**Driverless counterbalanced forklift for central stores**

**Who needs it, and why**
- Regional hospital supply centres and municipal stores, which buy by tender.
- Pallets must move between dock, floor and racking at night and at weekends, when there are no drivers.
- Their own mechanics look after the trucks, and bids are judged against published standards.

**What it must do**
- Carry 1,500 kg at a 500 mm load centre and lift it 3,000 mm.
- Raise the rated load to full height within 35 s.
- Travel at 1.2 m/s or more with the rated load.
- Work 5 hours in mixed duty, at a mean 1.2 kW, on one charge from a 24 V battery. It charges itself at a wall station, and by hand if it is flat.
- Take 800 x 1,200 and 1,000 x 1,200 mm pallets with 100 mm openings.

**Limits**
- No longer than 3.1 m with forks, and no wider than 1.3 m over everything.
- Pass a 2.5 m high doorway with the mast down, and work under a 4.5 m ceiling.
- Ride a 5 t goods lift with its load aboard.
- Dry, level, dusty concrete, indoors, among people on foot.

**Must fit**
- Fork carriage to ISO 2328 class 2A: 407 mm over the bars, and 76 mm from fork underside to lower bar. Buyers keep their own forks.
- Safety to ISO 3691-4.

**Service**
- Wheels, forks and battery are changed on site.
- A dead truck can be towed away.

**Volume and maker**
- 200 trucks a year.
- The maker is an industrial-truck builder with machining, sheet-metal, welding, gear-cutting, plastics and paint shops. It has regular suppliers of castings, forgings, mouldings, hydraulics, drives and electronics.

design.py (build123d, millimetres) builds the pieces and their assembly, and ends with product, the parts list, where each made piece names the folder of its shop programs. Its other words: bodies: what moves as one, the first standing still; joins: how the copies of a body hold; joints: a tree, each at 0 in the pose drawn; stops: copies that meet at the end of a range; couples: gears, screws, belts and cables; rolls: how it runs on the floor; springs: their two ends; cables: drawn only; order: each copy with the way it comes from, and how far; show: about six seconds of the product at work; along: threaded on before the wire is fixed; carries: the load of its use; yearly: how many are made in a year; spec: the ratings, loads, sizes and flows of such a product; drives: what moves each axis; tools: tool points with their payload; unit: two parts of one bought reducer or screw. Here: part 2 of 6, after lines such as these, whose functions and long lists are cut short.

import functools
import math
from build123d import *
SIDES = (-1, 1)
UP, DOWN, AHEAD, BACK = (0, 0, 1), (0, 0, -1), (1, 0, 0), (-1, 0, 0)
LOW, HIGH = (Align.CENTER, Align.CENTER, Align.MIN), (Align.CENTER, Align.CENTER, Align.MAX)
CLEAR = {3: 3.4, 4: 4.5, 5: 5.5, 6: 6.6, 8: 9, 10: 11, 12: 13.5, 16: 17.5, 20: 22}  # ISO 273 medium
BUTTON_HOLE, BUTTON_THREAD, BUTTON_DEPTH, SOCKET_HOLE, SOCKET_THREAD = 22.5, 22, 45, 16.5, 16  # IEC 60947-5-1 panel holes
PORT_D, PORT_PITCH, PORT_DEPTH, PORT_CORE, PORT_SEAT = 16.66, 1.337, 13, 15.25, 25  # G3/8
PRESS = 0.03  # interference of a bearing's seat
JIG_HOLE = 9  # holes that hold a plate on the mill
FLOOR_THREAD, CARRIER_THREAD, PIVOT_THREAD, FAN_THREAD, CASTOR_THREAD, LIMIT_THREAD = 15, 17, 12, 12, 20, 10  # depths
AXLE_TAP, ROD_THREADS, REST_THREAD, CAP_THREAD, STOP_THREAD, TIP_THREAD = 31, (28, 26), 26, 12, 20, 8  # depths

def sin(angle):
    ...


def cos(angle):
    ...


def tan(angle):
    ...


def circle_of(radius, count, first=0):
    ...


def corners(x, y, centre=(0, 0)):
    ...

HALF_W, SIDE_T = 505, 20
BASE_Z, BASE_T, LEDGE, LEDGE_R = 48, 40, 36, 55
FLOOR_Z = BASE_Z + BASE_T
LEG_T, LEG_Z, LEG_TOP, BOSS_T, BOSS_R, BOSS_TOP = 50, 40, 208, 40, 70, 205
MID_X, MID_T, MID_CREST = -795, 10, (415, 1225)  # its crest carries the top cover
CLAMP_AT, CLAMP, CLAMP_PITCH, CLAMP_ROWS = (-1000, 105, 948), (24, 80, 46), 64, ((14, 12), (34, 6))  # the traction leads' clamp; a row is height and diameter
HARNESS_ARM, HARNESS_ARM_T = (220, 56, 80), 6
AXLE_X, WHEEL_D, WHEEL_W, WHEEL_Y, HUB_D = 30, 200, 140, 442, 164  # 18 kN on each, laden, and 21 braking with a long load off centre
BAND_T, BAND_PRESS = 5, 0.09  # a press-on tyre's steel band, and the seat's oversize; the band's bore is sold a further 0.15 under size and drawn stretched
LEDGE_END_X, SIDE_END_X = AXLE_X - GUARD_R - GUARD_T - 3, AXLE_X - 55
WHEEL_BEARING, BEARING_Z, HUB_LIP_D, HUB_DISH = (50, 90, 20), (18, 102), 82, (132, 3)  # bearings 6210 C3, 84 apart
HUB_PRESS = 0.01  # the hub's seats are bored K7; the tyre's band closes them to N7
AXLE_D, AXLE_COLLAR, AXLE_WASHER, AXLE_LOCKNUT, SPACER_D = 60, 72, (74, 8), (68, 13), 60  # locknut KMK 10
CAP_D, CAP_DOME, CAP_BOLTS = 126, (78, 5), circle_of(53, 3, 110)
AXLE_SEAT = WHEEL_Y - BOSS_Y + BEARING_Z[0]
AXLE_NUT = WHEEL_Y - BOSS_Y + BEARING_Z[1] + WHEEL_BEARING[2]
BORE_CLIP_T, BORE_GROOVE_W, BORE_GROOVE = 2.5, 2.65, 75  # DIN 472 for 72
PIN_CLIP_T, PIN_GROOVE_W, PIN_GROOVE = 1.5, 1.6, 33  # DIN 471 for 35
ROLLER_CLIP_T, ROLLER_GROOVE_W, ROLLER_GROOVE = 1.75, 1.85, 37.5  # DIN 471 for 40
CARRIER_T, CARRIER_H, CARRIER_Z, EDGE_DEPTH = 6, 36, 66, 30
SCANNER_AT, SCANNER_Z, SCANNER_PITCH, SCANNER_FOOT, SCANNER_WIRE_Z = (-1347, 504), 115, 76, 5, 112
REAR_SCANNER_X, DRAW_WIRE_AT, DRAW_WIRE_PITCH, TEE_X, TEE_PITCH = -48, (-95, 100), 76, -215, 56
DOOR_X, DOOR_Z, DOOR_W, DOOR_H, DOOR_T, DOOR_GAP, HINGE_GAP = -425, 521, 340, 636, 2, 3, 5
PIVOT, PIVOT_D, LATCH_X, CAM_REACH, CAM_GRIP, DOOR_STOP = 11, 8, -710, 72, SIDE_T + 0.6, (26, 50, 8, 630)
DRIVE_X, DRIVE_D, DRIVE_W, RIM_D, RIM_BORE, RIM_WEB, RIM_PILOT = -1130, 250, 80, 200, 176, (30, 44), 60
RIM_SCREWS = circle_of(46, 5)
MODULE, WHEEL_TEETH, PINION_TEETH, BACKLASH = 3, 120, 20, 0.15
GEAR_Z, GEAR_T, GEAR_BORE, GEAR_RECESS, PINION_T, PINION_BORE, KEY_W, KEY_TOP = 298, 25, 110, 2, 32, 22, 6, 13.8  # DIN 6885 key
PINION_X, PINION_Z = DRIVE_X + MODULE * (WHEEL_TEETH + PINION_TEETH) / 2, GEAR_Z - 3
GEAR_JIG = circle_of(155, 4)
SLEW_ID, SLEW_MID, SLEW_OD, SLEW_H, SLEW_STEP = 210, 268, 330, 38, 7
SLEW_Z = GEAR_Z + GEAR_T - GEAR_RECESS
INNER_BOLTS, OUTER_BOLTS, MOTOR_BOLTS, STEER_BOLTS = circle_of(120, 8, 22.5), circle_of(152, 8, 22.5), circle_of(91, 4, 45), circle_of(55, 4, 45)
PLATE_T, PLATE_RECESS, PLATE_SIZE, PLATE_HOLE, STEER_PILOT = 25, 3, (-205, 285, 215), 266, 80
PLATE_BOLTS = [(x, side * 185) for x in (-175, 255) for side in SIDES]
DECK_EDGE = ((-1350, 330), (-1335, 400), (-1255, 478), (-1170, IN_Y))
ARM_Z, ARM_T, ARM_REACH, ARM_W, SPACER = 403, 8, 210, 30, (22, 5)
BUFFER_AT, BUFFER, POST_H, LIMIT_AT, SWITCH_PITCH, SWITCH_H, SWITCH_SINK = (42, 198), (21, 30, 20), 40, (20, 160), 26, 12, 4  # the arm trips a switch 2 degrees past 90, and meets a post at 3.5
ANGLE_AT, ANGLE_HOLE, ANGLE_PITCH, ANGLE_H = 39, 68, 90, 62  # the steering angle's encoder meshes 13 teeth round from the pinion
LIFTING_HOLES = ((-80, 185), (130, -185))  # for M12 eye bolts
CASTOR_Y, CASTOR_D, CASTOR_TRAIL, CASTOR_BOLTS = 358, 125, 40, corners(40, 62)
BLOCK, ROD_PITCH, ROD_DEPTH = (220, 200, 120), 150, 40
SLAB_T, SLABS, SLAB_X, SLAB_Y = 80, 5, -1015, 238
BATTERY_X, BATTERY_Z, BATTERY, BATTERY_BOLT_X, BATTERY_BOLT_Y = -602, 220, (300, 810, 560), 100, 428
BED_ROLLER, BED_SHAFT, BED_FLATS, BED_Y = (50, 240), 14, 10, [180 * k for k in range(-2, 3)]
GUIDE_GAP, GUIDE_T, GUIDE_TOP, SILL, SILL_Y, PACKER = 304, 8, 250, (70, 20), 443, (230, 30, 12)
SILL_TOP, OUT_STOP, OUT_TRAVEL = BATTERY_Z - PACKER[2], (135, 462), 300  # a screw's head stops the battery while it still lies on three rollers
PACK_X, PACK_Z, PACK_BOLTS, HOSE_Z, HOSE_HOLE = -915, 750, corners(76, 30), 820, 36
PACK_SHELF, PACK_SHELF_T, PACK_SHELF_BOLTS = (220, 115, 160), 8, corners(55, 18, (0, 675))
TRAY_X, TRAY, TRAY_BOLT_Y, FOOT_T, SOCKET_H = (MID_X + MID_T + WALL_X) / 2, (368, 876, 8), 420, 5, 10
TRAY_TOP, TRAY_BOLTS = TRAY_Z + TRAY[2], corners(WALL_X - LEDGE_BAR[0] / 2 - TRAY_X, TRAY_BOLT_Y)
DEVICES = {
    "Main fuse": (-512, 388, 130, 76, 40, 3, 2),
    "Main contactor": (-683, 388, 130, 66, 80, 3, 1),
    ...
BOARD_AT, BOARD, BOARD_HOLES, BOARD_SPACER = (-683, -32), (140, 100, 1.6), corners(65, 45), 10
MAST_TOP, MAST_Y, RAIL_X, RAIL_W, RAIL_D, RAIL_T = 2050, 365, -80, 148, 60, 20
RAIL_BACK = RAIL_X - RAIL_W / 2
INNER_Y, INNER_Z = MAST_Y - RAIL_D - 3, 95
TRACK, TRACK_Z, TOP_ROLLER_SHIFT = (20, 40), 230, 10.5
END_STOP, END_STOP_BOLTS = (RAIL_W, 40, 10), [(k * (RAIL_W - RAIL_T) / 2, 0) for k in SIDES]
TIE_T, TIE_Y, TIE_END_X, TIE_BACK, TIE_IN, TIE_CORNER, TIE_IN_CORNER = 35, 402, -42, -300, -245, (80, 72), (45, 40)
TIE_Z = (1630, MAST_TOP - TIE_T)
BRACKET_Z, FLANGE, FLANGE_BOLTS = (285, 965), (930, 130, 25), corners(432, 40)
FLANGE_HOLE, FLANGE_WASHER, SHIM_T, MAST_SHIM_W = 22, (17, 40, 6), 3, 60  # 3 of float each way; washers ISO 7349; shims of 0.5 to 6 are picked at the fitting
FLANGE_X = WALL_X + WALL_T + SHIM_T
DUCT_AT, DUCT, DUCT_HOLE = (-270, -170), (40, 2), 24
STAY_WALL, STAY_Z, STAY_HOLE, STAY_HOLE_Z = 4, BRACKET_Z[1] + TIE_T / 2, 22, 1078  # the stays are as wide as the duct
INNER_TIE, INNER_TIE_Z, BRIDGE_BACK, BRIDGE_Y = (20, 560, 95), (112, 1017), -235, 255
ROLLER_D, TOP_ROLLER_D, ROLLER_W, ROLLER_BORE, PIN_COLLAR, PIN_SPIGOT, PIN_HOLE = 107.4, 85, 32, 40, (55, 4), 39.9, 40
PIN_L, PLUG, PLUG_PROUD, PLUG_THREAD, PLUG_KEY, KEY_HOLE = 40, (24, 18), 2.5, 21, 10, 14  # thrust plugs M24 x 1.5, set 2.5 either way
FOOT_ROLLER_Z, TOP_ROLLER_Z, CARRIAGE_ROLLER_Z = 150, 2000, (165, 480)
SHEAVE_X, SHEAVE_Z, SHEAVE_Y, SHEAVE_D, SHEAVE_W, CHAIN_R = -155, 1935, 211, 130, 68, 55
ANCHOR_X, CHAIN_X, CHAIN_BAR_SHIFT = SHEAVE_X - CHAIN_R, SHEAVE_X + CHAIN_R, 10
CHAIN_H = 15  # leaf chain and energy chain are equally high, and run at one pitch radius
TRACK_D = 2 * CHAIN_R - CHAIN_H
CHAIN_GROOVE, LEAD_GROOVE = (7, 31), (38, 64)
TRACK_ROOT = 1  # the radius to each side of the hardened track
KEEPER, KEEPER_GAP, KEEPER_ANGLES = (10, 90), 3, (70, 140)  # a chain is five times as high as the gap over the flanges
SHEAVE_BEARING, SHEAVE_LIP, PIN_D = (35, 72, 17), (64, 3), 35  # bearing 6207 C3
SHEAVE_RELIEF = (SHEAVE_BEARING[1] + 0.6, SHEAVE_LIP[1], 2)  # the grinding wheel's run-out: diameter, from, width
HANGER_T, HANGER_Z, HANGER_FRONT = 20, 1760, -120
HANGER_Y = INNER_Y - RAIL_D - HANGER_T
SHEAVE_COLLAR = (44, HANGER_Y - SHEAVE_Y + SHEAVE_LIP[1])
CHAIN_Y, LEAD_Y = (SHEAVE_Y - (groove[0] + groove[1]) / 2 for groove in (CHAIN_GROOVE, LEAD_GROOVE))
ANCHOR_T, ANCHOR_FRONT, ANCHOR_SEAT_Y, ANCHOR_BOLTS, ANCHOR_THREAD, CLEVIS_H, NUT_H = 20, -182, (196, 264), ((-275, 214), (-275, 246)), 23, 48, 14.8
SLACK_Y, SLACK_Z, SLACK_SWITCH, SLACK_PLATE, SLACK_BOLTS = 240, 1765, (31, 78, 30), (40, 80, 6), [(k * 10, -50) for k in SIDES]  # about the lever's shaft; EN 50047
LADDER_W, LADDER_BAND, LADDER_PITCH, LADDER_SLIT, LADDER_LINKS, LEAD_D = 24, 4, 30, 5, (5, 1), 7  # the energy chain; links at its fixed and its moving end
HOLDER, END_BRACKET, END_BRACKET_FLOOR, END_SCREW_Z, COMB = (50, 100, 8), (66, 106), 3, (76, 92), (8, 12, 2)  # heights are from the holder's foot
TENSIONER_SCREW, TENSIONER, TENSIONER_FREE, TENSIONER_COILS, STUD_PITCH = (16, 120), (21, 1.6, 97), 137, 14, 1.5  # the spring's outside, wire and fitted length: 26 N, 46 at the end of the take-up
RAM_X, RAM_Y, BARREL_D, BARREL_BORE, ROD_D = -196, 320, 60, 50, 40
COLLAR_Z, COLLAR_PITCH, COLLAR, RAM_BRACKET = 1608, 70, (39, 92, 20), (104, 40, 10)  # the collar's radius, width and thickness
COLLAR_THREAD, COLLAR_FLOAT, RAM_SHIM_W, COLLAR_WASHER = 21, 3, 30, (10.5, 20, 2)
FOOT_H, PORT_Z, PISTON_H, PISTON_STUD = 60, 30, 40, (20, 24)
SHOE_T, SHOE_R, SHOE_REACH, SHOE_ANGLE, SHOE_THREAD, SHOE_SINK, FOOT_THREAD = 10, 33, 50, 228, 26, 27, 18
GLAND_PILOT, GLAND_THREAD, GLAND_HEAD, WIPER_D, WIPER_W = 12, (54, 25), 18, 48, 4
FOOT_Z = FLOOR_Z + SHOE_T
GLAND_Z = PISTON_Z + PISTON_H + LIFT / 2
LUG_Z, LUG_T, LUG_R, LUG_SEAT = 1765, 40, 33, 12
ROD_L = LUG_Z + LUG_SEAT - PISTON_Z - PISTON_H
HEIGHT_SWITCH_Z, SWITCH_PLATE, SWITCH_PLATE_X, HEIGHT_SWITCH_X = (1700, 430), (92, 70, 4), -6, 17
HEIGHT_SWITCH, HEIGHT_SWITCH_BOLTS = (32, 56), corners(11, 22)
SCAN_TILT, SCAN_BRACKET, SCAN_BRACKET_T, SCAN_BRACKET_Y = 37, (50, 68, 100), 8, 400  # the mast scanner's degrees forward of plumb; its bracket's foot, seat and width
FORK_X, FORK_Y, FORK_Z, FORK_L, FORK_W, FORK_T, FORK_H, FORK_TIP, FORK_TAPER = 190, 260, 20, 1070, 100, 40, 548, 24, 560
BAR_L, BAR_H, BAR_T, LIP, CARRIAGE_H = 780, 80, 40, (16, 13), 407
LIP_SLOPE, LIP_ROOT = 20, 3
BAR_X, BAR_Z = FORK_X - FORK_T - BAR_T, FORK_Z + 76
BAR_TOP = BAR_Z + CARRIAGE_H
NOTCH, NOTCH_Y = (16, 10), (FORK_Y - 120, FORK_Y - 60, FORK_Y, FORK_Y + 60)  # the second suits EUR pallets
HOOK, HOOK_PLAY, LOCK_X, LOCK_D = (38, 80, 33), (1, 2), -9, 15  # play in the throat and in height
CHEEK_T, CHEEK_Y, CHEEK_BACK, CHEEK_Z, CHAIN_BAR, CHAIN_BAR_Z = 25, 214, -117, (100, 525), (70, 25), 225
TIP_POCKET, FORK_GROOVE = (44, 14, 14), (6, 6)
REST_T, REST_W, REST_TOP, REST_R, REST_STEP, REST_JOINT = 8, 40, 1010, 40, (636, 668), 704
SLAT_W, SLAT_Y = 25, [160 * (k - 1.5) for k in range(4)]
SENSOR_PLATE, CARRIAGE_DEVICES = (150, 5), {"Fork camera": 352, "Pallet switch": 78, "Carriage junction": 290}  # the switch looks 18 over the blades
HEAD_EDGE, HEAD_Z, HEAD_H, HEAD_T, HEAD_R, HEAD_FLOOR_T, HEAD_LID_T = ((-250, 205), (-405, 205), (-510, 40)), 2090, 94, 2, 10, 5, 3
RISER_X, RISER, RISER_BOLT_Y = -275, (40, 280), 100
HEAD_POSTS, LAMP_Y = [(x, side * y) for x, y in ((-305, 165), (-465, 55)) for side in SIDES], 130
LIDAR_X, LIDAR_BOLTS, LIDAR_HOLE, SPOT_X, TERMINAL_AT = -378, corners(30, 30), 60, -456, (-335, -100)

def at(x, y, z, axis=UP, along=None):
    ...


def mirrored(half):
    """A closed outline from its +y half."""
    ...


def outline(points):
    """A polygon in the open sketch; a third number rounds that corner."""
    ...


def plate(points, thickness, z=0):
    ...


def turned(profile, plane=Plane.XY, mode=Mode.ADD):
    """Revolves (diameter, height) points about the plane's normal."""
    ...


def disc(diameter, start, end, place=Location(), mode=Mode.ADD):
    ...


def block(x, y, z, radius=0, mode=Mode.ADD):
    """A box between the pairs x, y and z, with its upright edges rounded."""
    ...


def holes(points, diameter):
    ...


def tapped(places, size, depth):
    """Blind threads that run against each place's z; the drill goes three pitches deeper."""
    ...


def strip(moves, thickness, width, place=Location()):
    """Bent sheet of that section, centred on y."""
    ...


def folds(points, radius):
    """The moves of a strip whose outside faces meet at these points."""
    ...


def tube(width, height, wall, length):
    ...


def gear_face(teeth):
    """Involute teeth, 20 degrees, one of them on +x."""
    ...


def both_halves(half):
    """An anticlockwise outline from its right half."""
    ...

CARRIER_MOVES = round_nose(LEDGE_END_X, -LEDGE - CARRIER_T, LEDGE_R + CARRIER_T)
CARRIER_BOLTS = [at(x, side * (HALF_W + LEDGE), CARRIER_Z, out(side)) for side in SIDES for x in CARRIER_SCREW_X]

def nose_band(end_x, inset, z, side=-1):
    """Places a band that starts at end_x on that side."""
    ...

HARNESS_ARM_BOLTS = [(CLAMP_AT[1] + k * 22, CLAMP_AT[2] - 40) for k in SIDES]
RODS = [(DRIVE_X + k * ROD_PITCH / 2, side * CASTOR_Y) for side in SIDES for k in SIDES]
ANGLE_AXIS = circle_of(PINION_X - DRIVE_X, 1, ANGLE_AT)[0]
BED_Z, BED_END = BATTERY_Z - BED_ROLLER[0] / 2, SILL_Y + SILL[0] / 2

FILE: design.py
SILL_BOLTS = [(k * BATTERY_BOLT_X, BATTERY_BOLT_Y - SILL_Y) for k in SIDES] + [(OUT_STOP[0], OUT_STOP[1] - SILL_Y)]
PACKER_HOLES = [(k * BATTERY_BOLT_X, 0) for k in SIDES]


@functools.cache
def make_battery_guide():
    """Drawn in (y, z); the rollers' shafts drop into its slots"""
    with BuildPart() as piece:
        with BuildSketch():
            outline(both_halves([(BED_END, FLOOR_Z), (BED_END, SILL_TOP), (SILL_Y, SILL_TOP), (SILL_Y - 40, GUIDE_TOP)]))
            with Locations(*[(y, BED_Z - BED_SHAFT / 2) for y in BED_Y]):
                Rectangle(BED_FLATS + 0.4, GUIDE_TOP, align=(Align.CENTER, Align.MIN), mode=Mode.SUBTRACT)
        extrude(amount=GUIDE_T)
    return piece.part


@functools.cache
def make_battery_sill():
    """Takes the battery's screws and the out-stop"""
    with BuildPart() as piece:
        Box(GUIDE_GAP, *SILL, align=HIGH)
        holes(SILL_BOLTS[:2], 8)
        holes(SILL_BOLTS[2:], 10)
    return piece.part


@functools.cache
def make_battery_packer():
    """Fills the gap between sill and battery foot; it is drawn out before the battery is rolled"""
    with BuildPart() as piece:
        Box(*PACKER, align=LOW)
        holes(PACKER_HOLES, CLEAR[8])
    return piece.part


@functools.cache
def make_door_stop():
    with BuildPart() as piece:
        block((0, DOOR_STOP[0]), (0, DOOR_STOP[1]), (0, DOOR_STOP[2]), 3)
    return piece.part


DOOR_BEND, PIVOT_HOLE = 2 * DOOR_T, PIVOT_D + 0.3
DOOR_FLANGE = [(90, DOOR_BEND), SIDE_T - DOOR_BEND]
DOOR_PIVOTS = [at(PIVOT, end * (DOOR_H / 2 - DOOR_T), PIVOT, (0, -end, 0)) for end in SIDES]


@functools.cache
def make_door():
    """A pan that lies flush in the side plate; x runs from the hinge edge."""
    width, half = DOOR_W - DOOR_BEND, DOOR_H / 2 - DOOR_BEND
    with BuildPart() as piece:
        block((0, width), (-half, half), (0, DOOR_T))
        strip(DOOR_FLANGE, DOOR_T, 2 * half, Pos(width, 0, 0))
        for end in SIDES:
            strip(DOOR_FLANGE, DOOR_T, width, Location((width / 2, end * half, 0), (0, 0, end * 90)))
        holes([(DOOR_X - LATCH_X, 0)], BUTTON_HOLE)
        with Locations(*DOOR_PIVOTS):
            Hole(PIVOT_HOLE / 2, 2 * DOOR_T)
    return piece.part


@functools.cache
def make_bumper_carrier():
    with BuildPart() as piece:
        strip(CARRIER_MOVES, CARRIER_T, CARRIER_H)
        with Locations(*CARRIER_HOLES):
            CounterSinkHole(CLEAR[6] / 2, CARRIER_SINK / 2, CARRIER_T + 1, 90)
    return piece.part


CARRIER_PLACE = nose_band(LEDGE_END_X, -LEDGE - CARRIER_T, CARRIER_Z)
CARRIER_HOLES, CARRIER_SINK = [CARRIER_PLACE.inverse() * place * Pos(0, 0, CARRIER_T) for place in CARRIER_BOLTS], 13.5
BLOCK_RODS = [(k * ROD_PITCH / 2, 0) for k in SIDES]


@functools.cache
def make_castor_block():
    """Lowest counterweight"""
    with BuildPart() as piece:
        block((-BLOCK[0] / 2, BLOCK[0] / 2), (-BLOCK[1] / 2, BLOCK[1] / 2), (0, BLOCK[2]), 10)
        tapped([(x, y, BLOCK[2]) for x, y in BLOCK_RODS], 20, ROD_DEPTH)
        tapped([at(x, y, 0, DOWN) for x, y in CASTOR_BOLTS], 10, CASTOR_THREAD)
    return piece.part


@functools.cache
def make_counterweight_slab():
    (nose, inner), (corner, outer) = DECK_EDGE[1:3]
    with BuildPart() as piece:
        plate([(nose, SLAB_Y, 10), (SLAB_X, SLAB_Y, 10), (SLAB_X, outer, 10), (corner, outer, 30), (nose, inner, 30)], SLAB_T, -SLAB_T / 2)
        holes(RODS[2:], CLEAR[20])
    return piece.part


PACK_SHELF_MOVES = folds([(0, 0), (PACK_SHELF[0], 0), PACK_SHELF[:2]], 2.5 * PACK_SHELF_T)
PACK_SHELF_PLACE = at(MID_X - PACK_SHELF[0], 0, PACK_Z, DOWN, AHEAD)
PACK_THREADS = [(PACK_X + x - MID_X + PACK_SHELF[0], y) for x, y in PACK_BOLTS]
PACK_SHELF_HOLES = [at(PACK_SHELF[0], y, PACK_Z - z, AHEAD) for y, z in PACK_SHELF_BOLTS]


@functools.cache
def make_pump_bracket():
    with BuildPart() as piece:
        strip(PACK_SHELF_MOVES, PACK_SHELF_T, PACK_SHELF[2])
        holes(PACK_THREADS, 8)
        with Locations(*PACK_SHELF_HOLES):
            Hole(CLEAR[8] / 2, 2 * PACK_SHELF_T)
    return piece.part


HARNESS_ARM_MOVES = folds([(0, 0), (HARNESS_ARM[0], 0), HARNESS_ARM[:2]], 2.5 * HARNESS_ARM_T)
HARNESS_ARM_PLACE = at(MID_X - HARNESS_ARM[0], *CLAMP_AT[1:], DOWN, AHEAD)
CLAMP_BOLTS = [(0, k * CLAMP_PITCH / 2) for k in SIDES]
CLAMP_THREADS = [(CLAMP_AT[0] - MID_X + HARNESS_ARM[0], y) for _, y in CLAMP_BOLTS]
HARNESS_ARM_HOLES = [at(HARNESS_ARM[0], y - CLAMP_AT[1], CLAMP_AT[2] - z, AHEAD) for y, z in HARNESS_ARM_BOLTS]


@functools.cache
def make_harness_arm():
    """Holds the traction leads fast ahead of their steering loop"""
    with BuildPart() as piece:
        strip(HARNESS_ARM_MOVES, HARNESS_ARM_T, HARNESS_ARM[2])
        holes(CLAMP_THREADS, 6)
        with Locations(*HARNESS_ARM_HOLES):
            Hole(CLEAR[8] / 2, 2 * HARNESS_ARM_T)
    return piece.part


def device_feet(name):
    """The screw holes of a device in the control bay, about its centre."""
    length, width = DEVICES[name][2:4]
    return corners(length / 2 - 6, width / 2 - 16) if width > 140 else [(k * (length / 2 - 6), 0) for k in SIDES]


DEVICE_BOLTS = [(spec[0] + x, spec[1] + y) for name, spec in DEVICES.items() for x, y in device_feet(name)]
BOARD_POSTS = [(BOARD_AT[0] + x, BOARD_AT[1] + y) for x, y in BOARD_HOLES]


@functools.cache
def make_electrical_plate():
    """Heat sink and seat of the drives"""
    with BuildPart() as piece:
        block((-TRAY[0] / 2, TRAY[0] / 2), (-TRAY[1] / 2, TRAY[1] / 2), (0, TRAY[2]), 6)
        holes(TRAY_BOLTS, CLEAR[6])
        holes([(x - TRAY_X, y) for x, y in DEVICE_BOLTS], 5)
        holes([(x - TRAY_X, y) for x, y in BOARD_POSTS], 3)
    return piece.part


@functools.cache
def make_signal_board():
    """Switches lamps, horn, fans and charge contactor from the CAN bus"""
    with BuildPart() as piece:
        block((-BOARD[0] / 2, BOARD[0] / 2), (-BOARD[1] / 2, BOARD[1] / 2), (0, BOARD[2]))
        holes(BOARD_HOLES, 3.2)
    return piece.part


# ---------------------------------------------------------------- wheels; turned profiles are (diameter, height)

HUB_MOUTH, HUB_SEAT, HUB_LIP = WHEEL_W - HUB_DISH[1], WHEEL_BEARING[1] - HUB_PRESS, (BEARING_Z[0] + WHEEL_BEARING[2], BEARING_Z[1])
HUB_OUTER_BORE = [(HUB_DISH[0] + 2 * HUB_DISH[1], WHEEL_W), (HUB_DISH[0], HUB_MOUTH), (WHEEL_BEARING[1] + 2, HUB_MOUTH), (HUB_SEAT, HUB_MOUTH - 1), (HUB_SEAT, HUB_LIP[1]), (HUB_LIP_D, HUB_LIP[1])]
HUB_INNER_BORE = [(WHEEL_BEARING[1] + 2, 0), (HUB_SEAT, 1), (HUB_SEAT, HUB_LIP[0]), (HUB_LIP_D, HUB_LIP[0])]
WHEEL_SPACER = (WHEEL_BEARING[0] + 0.3, SPACER_D, HUB_LIP[1] - HUB_LIP[0])


def groove(inner, outer, start, width):
    turned([(inner, start), (outer, start), (outer, start + width), (inner, start + width)], mode=Mode.SUBTRACT)


def tyre_seat(diameter, width):
    return [(diameter - 2, 0), (diameter + BAND_PRESS, 1), (diameter + BAND_PRESS, width - 1), (diameter - 2, width)]


@functools.cache
def make_wheel_hub():
    with BuildPart() as piece:
        turned([*tyre_seat(HUB_D, WHEEL_W), *HUB_OUTER_BORE, *HUB_INNER_BORE[::-1]])
        tapped([(x, y, HUB_MOUTH) for x, y in CAP_BOLTS], 6, CAP_THREAD)
    return piece.part


@functools.cache
def make_wheel_spacer():
    """The locknut clamps it between the inner rings"""
    return make_ring(*WHEEL_SPACER)


def tyre_profile(inner, outer, width):
    """The tread on its band, crowned, with the shoulders bevelled."""
    return [(inner, 0), (outer - 5, 0), (outer - 1, 2), (outer, width / 2), (outer - 1, width - 2), (outer - 5, width), (inner, width)]


@functools.cache
def make_load_tyre():
    with BuildPart() as piece:
        turned(tyre_profile(HUB_D + 2 * BAND_T, WHEEL_D, WHEEL_W))
    return piece.part


AXLE_SHANK = [(AXLE_D - 2, 1 - BOSS_T), (AXLE_D - 0.03, 2 - BOSS_T), (AXLE_D - 0.03, 0), (AXLE_COLLAR, 0)]
AXLE_THREAD, AXLE_END = WHEEL_BEARING[0], AXLE_NUT + AXLE_LOCKNUT[1] + 1
AXLE_STUB = [(AXLE_THREAD - 2, AXLE_END), (AXLE_THREAD, AXLE_END - 1), (AXLE_THREAD, AXLE_SEAT), (SPACER_D, AXLE_SEAT), (SPACER_D, AXLE_SEAT - 2), (AXLE_COLLAR, AXLE_SEAT - 8)]
AXLE_RELIEF = (AXLE_THREAD - 2.4, AXLE_NUT - 2, 3)


@functools.cache
def make_axle():
    with BuildPart() as piece:
        turned([(0, AXLE_SHANK[0][1]), *AXLE_SHANK, *AXLE_STUB[::-1], (0, AXLE_STUB[0][1])])
        groove(AXLE_RELIEF[0], AXLE_THREAD + 1, *AXLE_RELIEF[1:])
        tapped([at(0, 0, AXLE_SHANK[0][1], DOWN)], 16, AXLE_TAP)
    return piece.part


@functools.cache
def make_axle_washer():
    with BuildPart() as piece:
        disc(AXLE_WASHER[0], 0, AXLE_WASHER[1])
        holes([(0, 0)], CLEAR[16])
    return piece.part


CAP_T, CAP_SPIGOT = HUB_DISH[1], (WHEEL_BEARING[1] - 0.4, -4)
CAP_BACK = [(CAP_SPIGOT[0] - 1.6, CAP_SPIGOT[1]), (CAP_SPIGOT[0], CAP_SPIGOT[1] + 0.8), (CAP_SPIGOT[0], 0), (CAP_D, 0)]
CAP_FACE = [(CAP_DOME[0] - 10, CAP_T + CAP_DOME[1]), (CAP_DOME[0], CAP_T), (CAP_D - 1, CAP_T), (CAP_D, CAP_T - 0.5)]
CAP_HOLLOW = [(AXLE_LOCKNUT[0] + 4, CAP_SPIGOT[1]), (AXLE_LOCKNUT[0] + 4, CAP_T)]


@functools.cache
def make_hub_cap():
    """Three screws hold it in the hub's dish; its spigot is a loose fit."""
    with BuildPart() as piece:
        turned([(0, CAP_T), *CAP_HOLLOW[::-1], *CAP_BACK, *CAP_FACE[::-1], (0, CAP_FACE[0][1])])
        holes(CAP_BOLTS, CLEAR[6])
    return piece.part


# ---------------------------------------------------------------- drive unit

RIM_INSIDE = [(RIM_BORE + 4, DRIVE_W), (RIM_BORE, DRIVE_W - 2), (RIM_BORE, RIM_WEB[1]), (RIM_PILOT + 2, RIM_WEB[1]), (RIM_PILOT, RIM_WEB[1] - 1), (RIM_PILOT, RIM_WEB[0])]
RIM_OUTSIDE = [(RIM_BORE + 4, 0), (RIM_BORE, 2), (RIM_BORE, RIM_WEB[0])]


@functools.cache
def make_drive_rim():
    with BuildPart() as piece:
        turned([*tyre_seat(RIM_D, DRIVE_W), *RIM_INSIDE, *RIM_OUTSIDE[::-1]])
        holes(RIM_SCREWS, CLEAR[12])
    return piece.part


@functools.cache
def make_drive_tyre():
    with BuildPart() as piece:
        turned(tyre_profile(RIM_D + 2 * BAND_T, DRIVE_D, DRIVE_W))
    return piece.part


@functools.cache
def make_steering_gear():
    with BuildPart() as piece:
        extrude(gear_face(WHEEL_TEETH), amount=GEAR_T, dir=UP)
        disc(SLEW_MID, GEAR_T - GEAR_RECESS, GEAR_T, mode=Mode.SUBTRACT)
        holes([(0, 0)], GEAR_BORE)
        holes(INNER_BOLTS, CLEAR[10])
        holes(MOTOR_BOLTS, 8)
        holes(GEAR_JIG, JIG_HOLE)
    return piece.part


@functools.cache
def make_steering_pinion():
    with BuildPart() as piece:
        extrude(gear_face(PINION_TEETH), amount=PINION_T, dir=UP)
        turned([(0, 0), (PINION_BORE, 0), (PINION_BORE, PINION_T - 1), (PINION_BORE + 2, PINION_T), (0, PINION_T)], mode=Mode.SUBTRACT)
        block((0, KEY_TOP), (-KEY_W / 2, KEY_W / 2), (0, PINION_T), mode=Mode.SUBTRACT)
    return piece.part


LIMIT_BOLTS = [(LIMIT_AT[0], side * LIMIT_AT[1] + k * SWITCH_PITCH / 2) for side in SIDES for k in SIDES]
BUFFERS = [(BUFFER_AT[0], side * BUFFER_AT[1]) for side in SIDES]
PLANET_BOLTS = [(PINION_X - DRIVE_X + x, y) for x, y in STEER_BOLTS]
ANGLE_BOLTS = [(ANGLE_AXIS[0] + x, ANGLE_AXIS[1] + y) for x, y in circle_of(ANGLE_PITCH / 2, 2, ANGLE_AT + 90)]


@functools.cache
def make_drive_plate():
    with BuildPart() as piece:
        block(PLATE_SIZE[:2], (-PLATE_SIZE[2], PLATE_SIZE[2]), (0, PLATE_T), 15)
        disc(SLEW_OD, 0, PLATE_RECESS, mode=Mode.SUBTRACT)
        holes([(0, 0)], PLATE_HOLE)
        holes([(PINION_X - DRIVE_X, 0)], STEER_PILOT)
        holes(OUTER_BOLTS, CLEAR[10])
        holes(PLATE_BOLTS, CLEAR[12])
        holes(PLANET_BOLTS, 8)
        holes(BUFFERS, 10)
        holes([ANGLE_AXIS], ANGLE_HOLE)
        holes(ANGLE_BOLTS, 6)
        holes(LIFTING_HOLES, 12)
        tapped([(x, y, PLATE_T) for x, y in LIMIT_BOLTS], 4, LIMIT_THREAD)
    return piece.part


ARM_BOLTS = INNER_BOLTS[3:5]


@functools.cache
def make_stop_arm():
    x, y = ARM_BOLTS[0]
    with BuildPart() as piece:
        plate([(a, b * k, r) for k, way in ((1, 1), (-1, -1)) for a, b, r in [(x + 15, y + 16, 8), (x - 15, y + 16, 8), (x - 36, ARM_W / 2, 6), (-ARM_REACH, ARM_W / 2, 4)][::way]], ARM_T)
        holes([(0, 0)], SLEW_ID)
        holes(ARM_BOLTS, CLEAR[10])
    return piece.part


SPACER_L = ARM_Z - SLEW_Z - SLEW_H


def thick_tube(length):
    with BuildPart() as piece:
        disc(SPACER[0], 0, length)
        holes([(0, 0)], SPACER[0] - 2 * SPACER[1])
    return piece.part


@functools.cache
def make_arm_spacer():
    return thick_tube(SPACER_L)


@functools.cache
def make_stop_post():
    return thick_tube(POST_H)


# ---------------------------------------------------------------- mast


END_STOP_THREADS = [(x, RAIL_D - END_STOP[1] / 2) for x, _ in END_STOP_BOLTS]


def rail(length, pin_z, pin_x=0, stop_bolts=()):
    with BuildPart() as piece:
        with BuildSketch():
            Rectangle(RAIL_W, RAIL_D, align=(Align.CENTER, Align.MIN))
            with Locations((0, RAIL_T)):
                Rectangle(RAIL_W - 2 * RAIL_T, RAIL_D, align=(Align.CENTER, Align.MIN), mode=Mode.SUBTRACT)
        extrude(amount=length)
        holes([at(pin_x, 0, pin_z, (0, 1, 0))], PIN_HOLE)
        if stop_bolts:
            tapped([(x, y, length) for x, y in stop_bolts], 10, STOP_THREAD)
    return piece.part


@functools.cache
def make_near_outer_rail():
    return rail(MAST_TOP - FLOOR_Z, TOP_ROLLER_Z - FLOOR_Z, TOP_ROLLER_SHIFT)


@functools.cache
def make_far_outer_rail():
    return rail(MAST_TOP - FLOOR_Z, TOP_ROLLER_Z - FLOOR_Z, -TOP_ROLLER_SHIFT)


@functools.cache
def make_inner_rail():
    return rail(MAST_TOP - INNER_Z, FOOT_ROLLER_Z - INNER_Z, stop_bolts=END_STOP_THREADS)

@functools.cache
def make_track_bar():
    """Makes a J of the inner rail; the outer mast's top roller runs on it with 20 kN at full height, 755 MPa over its 30 of width, where this steel first yields at 2,100.
    Play, new or worn, is taken up as in other masts, by rollers in oversizes of 0.3."""
    with BuildPart() as piece:
        Box(*TRACK, MAST_TOP - TRACK_Z, align=LOW)
    return piece.part


@functools.cache
def make_carriage_stop():
    """Shuts the inner rail 16 above the roller's highest place, should the chains go slack; unscrewed, it lets the carriage out at the top."""
    with BuildPart() as piece:
        Box(*END_STOP, align=LOW)
        holes(END_STOP_BOLTS, CLEAR[10])
    return piece.part


def tie_outline(back):
    """A U round the back of both rails."""
    inside = [(TIE_IN, MAST_Y - TIE_IN_CORNER[1], 10), (TIE_IN + TIE_IN_CORNER[0], MAST_Y, 10), (TIE_END_X, MAST_Y), (TIE_END_X, TIE_Y, 8)]
    half = inside + back
    return half + [(p[0], -p[1], *p[2:]) for p in reversed(half)]


TIE_BACK_EDGE = [(TIE_BACK + TIE_CORNER[0], TIE_Y, 60), (TIE_BACK, TIE_Y - TIE_CORNER[1], 60)]
RISER_BOLTS = [(RISER_X, side * RISER_BOLT_Y) for side in SIDES]
ANCHOR_PLATE_BOLTS = [(x, side * y) for side in SIDES for x, y in ANCHOR_BOLTS]


@functools.cache
def make_top_tie():
    with BuildPart() as piece:
        plate(tie_outline(TIE_BACK_EDGE), TIE_T)
        holes([DUCT_AT], DUCT_HOLE)
        holes(RISER_BOLTS, 8)
    return piece.part


@functools.cache
def make_middle_tie():
    with BuildPart() as piece:
        plate(tie_outline(TIE_BACK_EDGE), TIE_T)
        holes([DUCT_AT], DUCT_HOLE)
        tapped([at(x, y, 0, DOWN) for x, y in ANCHOR_PLATE_BOLTS], 12, ANCHOR_THREAD)
    return piece.part


@functools.cache
def make_mast_bracket():
    with BuildPart() as piece:
        plate(tie_outline([(FLANGE_X + FLANGE[2], TIE_Y)]), TIE_T)
    return piece.part


@functools.cache
def make_mast_flange():
    """Drilled in the welded mast, from the rails' feet"""
    with BuildPart() as piece:
        block((-FLANGE[0] / 2, FLANGE[0] / 2), (-FLANGE[1] / 2, FLANGE[1] / 2), (0, FLANGE[2]), 10)
        holes(FLANGE_BOLTS, FLANGE_HOLE)
    return piece.part


def shim(length, width, pitch, slot):
    """Slides in along -x, over two slackened screws."""
    with BuildPart() as piece:
        with BuildSketch():
            RectangleRounded(length, width, 3)
            with Locations((-pitch / 2, 0)):
                SlotCenterToCenter(2 * pitch, slot, mode=Mode.SUBTRACT)
        extrude(amount=SHIM_T)
    return piece.part


@functools.cache
def make_mast_shim():
    """Sets the mast plumb"""
    return shim(FLANGE[1], MAST_SHIM_W, 2 * FLANGE_BOLTS[-1][1], CLEAR[16])


SWITCH_BOLTS = [(HEIGHT_SWITCH_X + x, z) for x, z in HEIGHT_SWITCH_BOLTS]
UPPER_DUCT_L, STAY_L = TIE_Z[1] - TIE_Z[0] - TIE_T, TIE_Z[0] - STAY_Z
STAY_PORT = at(DUCT[0] / 2, 0, STAY_HOLE_Z - STAY_Z, AHEAD)


@functools.cache
def make_upper_duct():
    with BuildPart() as piece:
        tube(DUCT[0], *DUCT, UPPER_DUCT_L)
    return piece.part


@functools.cache
def make_mast_stay():
    """Leads 7 of a lift chain's 8.3 kN from the middle tie down to the upper mast bracket, with 55 MPa in either; the near one is also the duct of the head's leads."""
    with BuildPart() as piece:
        tube(DUCT[0], DUCT[0], STAY_WALL, STAY_L)
        with Locations(STAY_PORT):
            Hole(STAY_HOLE / 2, 2 * STAY_WALL)
    return piece.part


@functools.cache
def make_slack_switch_plate():
    """Stands on the middle tie; drawn about the lever's shaft"""
    foot = TIE_Z[0] + TIE_T - SLACK_Z
    with BuildPart() as piece:
        plate(both_halves([(SLACK_PLATE[0] / 2, foot), (SLACK_PLATE[0] / 2, foot + SLACK_PLATE[1])]), SLACK_PLATE[2], -SLACK_PLATE[2])
        holes(SLACK_BOLTS, CLEAR[4])
    return piece.part


@functools.cache
def make_switch_plate():
    with BuildPart() as piece:
        block((SWITCH_PLATE_X - SWITCH_PLATE[0] / 2, SWITCH_PLATE_X + SWITCH_PLATE[0] / 2), (-SWITCH_PLATE[1] / 2, SWITCH_PLATE[1] / 2), (0, SWITCH_PLATE[2]), 5)
        holes(SWITCH_BOLTS, CLEAR[4])
    return piece.part


SCAN_BEND, SCAN_BOLTS = (90 - SCAN_TILT, 2.5 * SCAN_BRACKET_T), [(0, k * SCANNER_PITCH / 2) for k in SIDES]
SCAN_SEAT = Pos(SCAN_BRACKET[0], 0, SCAN_BEND[1]) * Rot(0, -SCAN_BEND[0], 0) * Pos(SCAN_BRACKET[1] / 2, 0, SCAN_BRACKET_T - SCAN_BEND[1]) * Rot(0, 0, 180)


@functools.cache
def make_scanner_bracket():
    """Stands on the far outer rail and the top tie, clear of all that rises; its scanner looks down over the backrest"""
    with BuildPart() as piece:
        strip([SCAN_BRACKET[0], SCAN_BEND, SCAN_BRACKET[1]], SCAN_BRACKET_T, SCAN_BRACKET[2])
        with Locations(*[SCAN_SEAT * Pos(*p) for p in SCAN_BOLTS]):
            Hole(2.5, 2 * SCAN_BRACKET_T)
    return piece.part


@functools.cache
def make_inner_tie():
    with BuildPart() as piece:
        Box(*INNER_TIE)
    return piece.part


@functools.cache
def make_bridge():
    with BuildPart() as piece:
        half = [(RAIL_BACK, INNER_Y), (RAIL_BACK - 30, INNER_Y), (BRIDGE_BACK, BRIDGE_Y)]
        plate(mirrored(half), TIE_T)
    return piece.part


KEEPER_HOLES = [(SHEAVE_X + radius * cos(angle), SHEAVE_Z + radius * sin(angle)) for radius in [SHEAVE_D / 2 + KEEPER_GAP + KEEPER[0] / 2] for angle in KEEPER_ANGLES]


@functools.cache
def make_sheave_hanger():
    with BuildPart() as piece:
        plate([(BRIDGE_BACK, HANGER_Z), (RAIL_BACK, HANGER_Z), (HANGER_FRONT, HANGER_Z + 60, 10), (HANGER_FRONT, TIE_Z[1], 10), (BRIDGE_BACK, TIE_Z[1])], HANGER_T)
        holes([(SHEAVE_X, SHEAVE_Z)], PIN_D + 0.2)
        holes(KEEPER_HOLES, 8)
    return piece.part


LUG_REACH, LUG_STEP, LUG_BORE = RAM_Y - HANGER_Y - HANGER_T, RAM_Y - INNER_Y + 2, ROD_D + 1


@functools.cache
def make_ram_lug():
    """Its wide end is welded to the hanger and to the back of the inner rail; the rod's seat is milled after that, true to the rails."""
    with BuildPart() as piece:
        with BuildSketch():
            Circle(LUG_R)
            outline(mirrored([(0, LUG_R), (LUG_STEP, RAIL_BACK - RAM_X), (LUG_REACH, RAIL_BACK - RAM_X)]))
        extrude(amount=LUG_T)
        disc(LUG_BORE, 0, LUG_SEAT, mode=Mode.SUBTRACT)
        holes([(0, 0)], CLEAR[12])
    return piece.part


@functools.cache
def make_anchor_plate():
    """Takes the fixed ends of leaf chain and energy chain; drawn for the +y side."""
    (inner, outer), edge = ANCHOR_SEAT_Y, LEAD_Y - 20
    with BuildPart() as piece:
        plate([(ANCHOR_FRONT, edge, 8), (ANCHOR_FRONT, CHAIN_Y + 28, 15), (TIE_IN + 10, outer, 15), (TIE_BACK + 2, outer, 8), (TIE_BACK + 2, inner, 8), (TIE_IN + 3, inner, 5), (TIE_IN + 3, edge, 8)],
              ANCHOR_T, -ANCHOR_T / 2)
        holes([(ANCHOR_X, CHAIN_Y), (ANCHOR_X, LEAD_Y)], CLEAR[16])
        holes(ANCHOR_BOLTS, CLEAR[12])
    return piece.part


COLLAR_BACK, COLLAR_BOLTS = TIE_IN + SHIM_T - RAM_X, [(k * COLLAR_PITCH / 2, 0) for k in SIDES]
COLLAR_THREADS = [at(COLLAR_BACK, y, 0, BACK) for y, _ in COLLAR_BOLTS]


@functools.cache
def make_ram_bracket():
    """Hangs under the middle tie; drawn in (y, z) about the collar's screws."""
    top = TIE_Z[0] - COLLAR_Z
    with BuildPart() as piece:
        with BuildSketch():
            outline([(-RAM_BRACKET[0] / 2, top), *[(k * RAM_BRACKET[0] / 2, top - RAM_BRACKET[1], 5) for k in SIDES], (RAM_BRACKET[0] / 2, top)])
            with Locations(*COLLAR_BOLTS):
                SlotCenterToCenter(2 * COLLAR_FLOAT, CLEAR[10], mode=Mode.SUBTRACT)
        extrude(amount=RAM_BRACKET[2])
    return piece.part


@functools.cache
def make_ram_collar():
    """Steadies the barrel where foot and head have put it: it is shimmed and screwed tight last, with the mast run down."""
    radius, width, thickness = COLLAR
    with BuildPart() as piece:
        with BuildSketch(Plane.XY.offset(-thickness / 2)):
            Circle(radius)
            outline(mirrored([(COLLAR_BACK, width / 2), (-radius / 2, width / 2), (radius * sin(17), radius * cos(17))]))
        extrude(amount=thickness)
        holes([(0, 0)], BARREL_D + 1)
        tapped(COLLAR_THREADS, 10, COLLAR_THREAD)
    return piece.part


@functools.cache
def make_ram_shim():
    return shim(COLLAR[1], RAM_SHIM_W, COLLAR_PITCH, CLEAR[10])


HOLDER_HEEL = -CHAIN_H / 2 - HOLDER[2]
HOLDER_THREADS = [at(-CHAIN_H / 2, 0, z, AHEAD) for z in END_SCREW_Z]


@functools.cache
def make_energy_chain_holder():
    """An angle, drawn about the energy chain's axis; at the fixed end its toe slides on the middle tie"""
    foot, height, wall = HOLDER
    with BuildPart() as piece:
        with BuildSketch(Plane.XZ) as section:
            outline([(HOLDER_HEEL + x, z) for x, z in ((0, 0), (foot, 0), (foot, wall), (wall, wall), (wall, height), (0, height))])
        extrude(section.sketch, amount=LADDER_W / 2, both=True)
        holes([(0, 0)], 12)
        holes(HOLDER_THREADS, 3)
    return piece.part


ROLLER_CLIP_Z = PIN_COLLAR[1] + ROLLER_W
ROLLER_PIN_SEAT = [(ROLLER_BORE - 1, PIN_L), (ROLLER_BORE + PRESS, PIN_L - 0.5), (ROLLER_BORE + PRESS, PIN_COLLAR[1]), (ROLLER_BORE + 10, PIN_COLLAR[1]), (PIN_COLLAR[0], PIN_COLLAR[1] - 1)]
ROLLER_PIN_SPIGOT = [(PIN_SPIGOT - 8, -RAIL_T), (PIN_SPIGOT, 4 - RAIL_T), (PIN_SPIGOT, 0), (PIN_COLLAR[0], 0)]
PLUG_CORE = (PLUG[0] - STUD_PITCH, PIN_L - PLUG_THREAD - 3 * STUD_PITCH)


@functools.cache
def make_roller_pin():
    """Its spigot takes the roller's 20 kN at 65 MPa, and is welded from behind in its chamfer; a key reaches the thrust plug through it"""
    with BuildPart() as piece:
        turned([(KEY_HOLE, -RAIL_T), *ROLLER_PIN_SPIGOT, *ROLLER_PIN_SEAT[::-1], (KEY_HOLE, PIN_L)])
        groove(ROLLER_GROOVE, ROLLER_BORE + 1, ROLLER_CLIP_Z, ROLLER_GROOVE_W)
        disc(*PLUG_CORE, PIN_L, mode=Mode.SUBTRACT)
        disc(PLUG[0], PIN_L - PLUG_THREAD, PIN_L, mode=Mode.SUBTRACT)
    return piece.part


PLUG_PROFILE = [(PLUG[0] - 2, 0), (PLUG[0], -1), (PLUG[0], -PLUG[1])]


@functools.cache
def make_thrust_plug():
    """Guides the stage sideways on the rail's web; set to 0.5 of play in the welded mast, with thread lock"""
    with BuildPart() as piece:
        turned([(0, 0), *PLUG_PROFILE, (0, -PLUG[1])])
        hexagon(PLUG_KEY, -PLUG[1], 0, Mode.SUBTRACT)
    return piece.part


SHEAVE_CLIP_Z = SHEAVE_COLLAR[1] + 2 * SHEAVE_BEARING[2]
SHEAVE_PIN_SEAT = [(PIN_D - 2, SHEAVE_CLIP_Z + 6), (PIN_D, SHEAVE_CLIP_Z + 5), (PIN_D, SHEAVE_COLLAR[1]), SHEAVE_COLLAR]
SHEAVE_PIN_SPIGOT = [(PIN_D - 2, -HANGER_T), (PIN_D - 0.1, 1 - HANGER_T), (PIN_D - 0.1, 0), (SHEAVE_COLLAR[0], 0)]


@functools.cache
def make_sheave_pin():
    with BuildPart() as piece:
        turned([(0, -HANGER_T), *SHEAVE_PIN_SPIGOT, *SHEAVE_PIN_SEAT[::-1], (0, SHEAVE_PIN_SEAT[0][1])])
        groove(PIN_GROOVE, PIN_D + 1, SHEAVE_CLIP_Z, PIN_GROOVE_W)
    return piece.part


SHEAVE_GROOVE_Z = SHEAVE_LIP[1] + 2 * SHEAVE_BEARING[2]
SHEAVE_BORE = [(SHEAVE_BEARING[1] + 2, SHEAVE_W), (SHEAVE_BEARING[1] - PRESS, SHEAVE_W - 1), (SHEAVE_BEARING[1] - PRESS, SHEAVE_LIP[1]), SHEAVE_LIP, (SHEAVE_LIP[0], 0)]


@functools.cache
def make_sheave():
    """One track for the leaf chain, induction hardened, and one for the energy chain; the bearings' seat is ground."""
    with BuildPart() as piece:
        turned([(SHEAVE_D - 2, 0), (SHEAVE_D, 1), (SHEAVE_D, SHEAVE_W - 1), (SHEAVE_D - 2, SHEAVE_W), *SHEAVE_BORE])
        for start, end in (CHAIN_GROOVE, LEAD_GROOVE):
            groove(TRACK_D, SHEAVE_D + 1, start, end - start)
        roots = piece.edges().filter_by(GeomType.CIRCLE).filter_by(lambda edge: math.isclose(edge.radius, TRACK_D / 2))
        fillet(roots.sort_by(Axis.Z)[:2], TRACK_ROOT)
        groove(SHEAVE_LIP[0], BORE_GROOVE, SHEAVE_GROOVE_Z, BORE_GROOVE_W)
        groove(SHEAVE_LIP[0], *SHEAVE_RELIEF)
    return piece.part


# ---------------------------------------------------------------- rams, bought whole

GLAND_SEAT = GLAND_PILOT + GLAND_THREAD[1]
BARREL_L = GLAND_Z + GLAND_SEAT - FOOT_Z
PORT_FACE, OIL_WAY = BARREL_D / 2 - 3, 10


@functools.cache
def make_ram_shoe():
    """Screwed under the ram's foot on the bench, and to the base from above"""
    with BuildPart() as piece:
        with BuildSketch():
            Circle(SHOE_R)
            with Locations((SHOE_REACH / 2, 0)):
                SlotCenterToCenter(SHOE_REACH, SHOE_R + 3)
        extrude(amount=SHOE_T)
        holes([(SHOE_REACH, 0)], CLEAR[12])
        with Locations(at(0, 0, 0, DOWN)):
            CounterSinkHole(CLEAR[12] / 2, SHOE_SINK / 2, SHOE_T, 90)
    return piece.part


MOUTH_Z, MOUTH_MINOR = BARREL_L - GLAND_THREAD[1], GLAND_THREAD[0] - 1.6
MOUTH_RELIEF, VENT = (GLAND_THREAD[0] + 0.4, MOUTH_Z, 6), at(BARREL_D / 2, 0, MOUTH_Z + 3, AHEAD)
MOUTH_CONE = [(MOUTH_MINOR, MOUTH_Z), (BARREL_BORE, MOUTH_Z - 4.5)]


@functools.cache
def make_ram_barrel():
    """One honed tube on its foot, with no seam in the stroke: the seal goes in over a 15 degree cone, and the vent lies in the thread's relief, where the seal doesn't touch."""
    with BuildPart() as piece:
        turned([(0, 0), (BARREL_D, 0), (BARREL_D, BARREL_L), (GLAND_THREAD[0], BARREL_L), (GLAND_THREAD[0], MOUTH_Z), *MOUTH_CONE, (BARREL_BORE, FOOT_H), (0, FOOT_H)])
        disc(12, 0, FOOT_THREAD, mode=Mode.SUBTRACT)
        disc(OIL_WAY, PORT_Z, FOOT_H, mode=Mode.SUBTRACT)
        for diameter, start in ((PORT_SEAT, PORT_FACE), (PORT_D, PORT_FACE - PORT_DEPTH), (PORT_CORE, -OIL_WAY / 2)):
            disc(diameter, start, BARREL_D, at(0, 0, PORT_Z, AHEAD), Mode.SUBTRACT)
        groove(BARREL_BORE, *MOUTH_RELIEF)
        with Locations(VENT):
            Hole(2.5, 6)
    return piece.part


GLAND_H, GLAND_NECK, GLAND_FLAT = GLAND_SEAT + GLAND_HEAD, GLAND_PILOT + MOUTH_RELIEF[2] + 0.5, BARREL_BORE / 2 - 1
GLAND_OUTSIDE = [(BARREL_BORE - 2, 0), (BARREL_BORE - 0.08, 1.5), (BARREL_BORE - 0.08, GLAND_NECK), (GLAND_THREAD[0] - 2, GLAND_NECK), (GLAND_THREAD[0], GLAND_NECK + 1),
                 (GLAND_THREAD[0], GLAND_SEAT), (BARREL_D, GLAND_SEAT)]
GLAND_RELIEF, WIPER_Z = (GLAND_THREAD[0] - 2.4, GLAND_SEAT - 3, 3), GLAND_H - 7
GLAND_BORE = ROD_D + 0.1
GLAND_PIN, GLAND_PINS, PISTON_PINS = (4, 3), [at(side * BARREL_D / 2, 0, GLAND_SEAT + 6, (side, 0, 0)) for side in SIDES], [at(side * 16, 0, 0, DOWN) for side in SIDES]  # for a pin spanner


@functools.cache
def make_ram_gland():
    """Guides the rod and ends the stroke; screwed in with thread lock."""
    with BuildPart() as piece:
        turned([(GLAND_BORE + 2, 0), *GLAND_OUTSIDE, (BARREL_D, GLAND_H), (GLAND_BORE, GLAND_H), (GLAND_BORE, 1)])
        groove(GLAND_RELIEF[0], BARREL_D + 1, *GLAND_RELIEF[1:])
        groove(ROD_D, WIPER_D, WIPER_Z, WIPER_W)
        block((GLAND_FLAT, BARREL_D), (-ROD_D / 2, ROD_D / 2), (0, GLAND_PILOT), mode=Mode.SUBTRACT)  # lets the air past to the vent
        with Locations(*GLAND_PINS):
            Hole(GLAND_PIN[0] / 2, GLAND_PIN[1])
    return piece.part


@functools.cache
def make_ram_rod():
    with BuildPart() as piece:
        disc(ROD_D, 0, ROD_L)
        tapped([at(0, 0, 0, DOWN)], PISTON_STUD[0], ROD_THREADS[0])
        tapped([at(0, 0, ROD_L)], 12, ROD_THREADS[1])
    return piece.part


PISTON_D, SEAL_GROOVE, STUD_RELIEF = BARREL_BORE - 0.3, (40, 7, 7), (16.4, PISTON_H, 5)  # diameter, from, width
PISTON_SKIRT = [(PISTON_D - 2, 0), (PISTON_D, 1), (PISTON_D, PISTON_H - 1)]
PISTON_TOP = [(PISTON_STUD[0] - 4, PISTON_H + PISTON_STUD[1]), (PISTON_STUD[0], PISTON_H + PISTON_STUD[1] - 2), (PISTON_STUD[0], PISTON_H), (PISTON_D - 2, PISTON_H), PISTON_SKIRT[-1]]


@functools.cache
def make_ram_piston():
    """Screwed into the rod with thread lock."""
    with BuildPart() as piece:
        turned([(0, 0), *PISTON_SKIRT, *PISTON_TOP[-2::-1], (0, PISTON_TOP[0][1])])
        groove(SEAL_GROOVE[0], BARREL_D, *SEAL_GROOVE[1:])
        groove(STUD_RELIEF[0], PISTON_STUD[0] + 1, *STUD_RELIEF[1:])
        with Locations(*PISTON_PINS):
            Hole(GLAND_PIN[0] / 2, GLAND_PIN[1])
    return piece.part


# ---------------------------------------------------------------- carriage, forks and backrest


@functools.cache
def make_carriage_plate():
    with BuildPart() as piece:
        plate([(CHEEK_BACK, CHEEK_Z[0], 15), (BAR_X, CHEEK_Z[0]), (BAR_X, BAR_TOP - LIP[1] - 10), (RAIL_X + 60, CHEEK_Z[1], 40), (CHEEK_BACK, CHEEK_Z[1], 15)], CHEEK_T)
        holes([(RAIL_X, z) for z in CARRIAGE_ROLLER_Z], PIN_HOLE)
    return piece.part


CHAIN_BAR_HOLES, HOLDER_HOLES = ([(-CHAIN_BAR_SHIFT, side * y) for side in SIDES] for y in (CHAIN_Y, LEAD_Y))
WIRE_END_AT = (DRAW_WIRE_AT[0] - CHAIN_X - CHAIN_BAR_SHIFT, DRAW_WIRE_AT[1])


@functools.cache
def make_chain_bar():
    with BuildPart() as piece:
        Box(CHAIN_BAR[0], 2 * CHEEK_Y, CHAIN_BAR[1], align=LOW)
        holes(CHAIN_BAR_HOLES, CLEAR[16])
        holes(HOLDER_HOLES, CLEAR[12])
        tapped([at(*WIRE_END_AT, 0, DOWN)], 5, LIMIT_THREAD)
    return piece.part


REST_BOLT_Z = 33
REST_THREADS = [at(side * BAR_L / 2, BAR_T / 2, REST_BOLT_Z, (side, 0, 0)) for side in SIDES]
LIP_FOOT = LIP[0] + LIP[1] * tan(LIP_SLOPE)


@functools.cache
def make_carriage_bar():
    """Along x, with the lip on top at -y; the lip's back slopes as ISO 2328 has it."""
    with BuildPart() as piece:
        with BuildSketch(Plane.YZ) as section:
            outline([(0, 0), (BAR_T, 0), (BAR_T, BAR_H - LIP[1]), (LIP_FOOT, BAR_H - LIP[1], LIP_ROOT), (LIP[0], BAR_H), (0, BAR_H)])
        extrude(section.sketch, amount=BAR_L / 2, both=True)
        with Locations(*[(side * y, 0, BAR_H) for side in SIDES for y in NOTCH_Y]):
            Box(NOTCH[0], 2 * BAR_T, NOTCH[1], align=HIGH, mode=Mode.SUBTRACT)
        tapped(REST_THREADS, 12, REST_THREAD)
    return piece.part


TIP_Z = FORK_T - FORK_TIP / 2
TIP_BOLTS = [(FORK_L - TIP_POCKET[0] / 2 + k * 12, TIP_Z) for k in SIDES]
FORK_LEAD = [(FORK_L - TIP_POCKET[0] + 4, TIP_Z), (FORK_L - FORK_TAPER, FORK_T / 2), (-FORK_T / 2, FORK_T / 2), (-FORK_T / 2, 240), (-FORK_T - 4, 240)]
FORK_LEAD_R, LEAD_DEPTH, TIP_RADIUS = 16, 7, 3.5


def hook(seat, way):
    """The outline of a hook on the shank's back; its tooth reaches behind the lip of the bar whose edge is at seat."""
    depth, throat = LIP[1] - 2, LIP[0] + HOOK_PLAY[0]
    points = [(0, 0), (throat, 0), (throat + depth * tan(LIP_SLOPE), -depth), (HOOK[0], -depth), (HOOK[0], HOOK[2] - 10), (HOOK[0] - 10, HOOK[2]), (0, HOOK[2])]
    return [(-FORK_T - back, seat - FORK_Z + way * height) for back, height in points]


@functools.cache
def make_fork():
    """A forged fork arm, drawn in (x, z) from the heel; the tip sensor's lead lies in a closed channel"""
    with BuildPart() as piece:
        plate([(-FORK_T, 0, 30), (FORK_L - FORK_TAPER, 0), (FORK_L, FORK_T - FORK_TIP, 4), (FORK_L, FORK_T, 4), (0, FORK_T, 16), (0, FORK_H, 6), (-FORK_T, FORK_H, 3)], FORK_W)
        for seat, way in ((BAR_TOP, 1), (BAR_Z - HOOK_PLAY[1], -1)):
            plate(hook(seat, way), HOOK[1], (FORK_W - HOOK[1]) / 2)
        with BuildLine(mode=Mode.PRIVATE) as way:
            Line(*FORK_LEAD[:2])
            FilletPolyline(FORK_LEAD[1:], radius=FORK_LEAD_R)
        with BuildSketch(Plane.XY.offset(LEAD_DEPTH - FORK_GROOVE[1] / 2)):
            make_face(way.wire().offset_2d(FORK_GROOVE[0] / 2).edges())
        extrude(amount=FORK_GROOVE[1], mode=Mode.SUBTRACT)
        block((FORK_L - TIP_POCKET[0], FORK_L + 10), (TIP_Z - TIP_POCKET[1] / 2, TIP_Z + TIP_POCKET[1] / 2), (0, TIP_POCKET[2]), TIP_RADIUS, Mode.SUBTRACT)
        tapped([at(x, z, TIP_POCKET[2], DOWN) for x, z in TIP_BOLTS], 3, TIP_THREAD)
        disc(LOCK_D + 0.2, 0, HOOK[2], at(LOCK_X - FORK_T, BAR_TOP - FORK_Z, FORK_W / 2, (0, 1, 0)), Mode.SUBTRACT)
    return piece.part


REST_X = BAR_X + BAR_T
REST_BOLTS = [(BAR_X + BAR_T / 2, z) for z in (BAR_Z + BAR_H - REST_BOLT_Z, BAR_TOP - BAR_H + REST_BOLT_Z)]


@functools.cache
def make_backrest_strap():
    low, high = REST_STEP
    with BuildPart() as piece:
        plate([(BAR_X, BAR_Z, 5), (REST_X, BAR_Z, 5), (REST_X, low - 16, 15), (REST_X + REST_W, high - 16, 15), (REST_X + REST_W, REST_JOINT), (REST_X, REST_JOINT), (REST_X, high + 6, 15),
               (BAR_X, low + 6, 15)], REST_T)
        holes(REST_BOLTS, CLEAR[12])
    return piece.part


HOOP_MOVES = folds([(0, 0), (REST_TOP - REST_JOINT, 0), (REST_TOP - REST_JOINT, BAR_L + 2 * REST_T), (0, BAR_L + 2 * REST_T)], REST_R + REST_T)


@functools.cache
def make_backrest_hoop():
    with BuildPart() as piece:
        strip(HOOP_MOVES, REST_T, REST_W)
    return piece.part


@functools.cache
def make_backrest_rail():
    with BuildPart() as piece:
        Box(REST_W, BAR_L, REST_T, align=LOW)
    return piece.part


SLAT_L = REST_TOP - REST_STEP[1] - 2 * REST_T


@functools.cache
def make_backrest_slat():
    with BuildPart() as piece:
        Box(REST_T, SLAT_W, SLAT_L, align=LOW)
    return piece.part


CARRIAGE_BOLTS = [(side * 58, z) for z in CARRIAGE_DEVICES.values() for side in SIDES]


@functools.cache
def make_sensor_plate():
    """Behind the carriage bars; the pallet switch looks out under the lower one"""
    with BuildPart() as piece:
        block((-SENSOR_PLATE[0] / 2, SENSOR_PLATE[0] / 2), (CARRIAGE_DEVICES["Pallet switch"] - 18, BAR_TOP - BAR_H + 25), (0, SENSOR_PLATE[1]), 5)
        holes(CARRIAGE_BOLTS, 5)
    return piece.part


# ---------------------------------------------------------------- sensor head

HEAD_BACK, HEAD_BASE = HEAD_EDGE[0][0], HEAD_Z + HEAD_FLOOR_T
HEAD_TOP = HEAD_BASE + HEAD_H
HEAD_OUTLINE = mirrored(HEAD_EDGE)[::-1]
HEAD_MOVES = folds(HEAD_OUTLINE, HEAD_R + HEAD_T)
HEAD_WALL_PLACE = at(HEAD_BACK, -HEAD_EDGE[0][1], HEAD_BASE + HEAD_H / 2, (0, 1, 0), BACK)
TERMINAL_BOLTS = [(TERMINAL_AT[0], TERMINAL_AT[1] + k * 40) for k in SIDES]


def green_lamp_place(side):
    corner, tip = (Vector(x, side * y, HEAD_BASE + HEAD_H / 2 + 4) for x, y in HEAD_EDGE[1:])
    spot = tip + (corner - tip) * ((LAMP_Y - HEAD_EDGE[2][1]) / (HEAD_EDGE[1][1] - HEAD_EDGE[2][1]))
    return at(*spot, Vector(UP).cross(corner - tip) * side)


GREEN_LAMPS = [green_lamp_place(side) for side in SIDES]
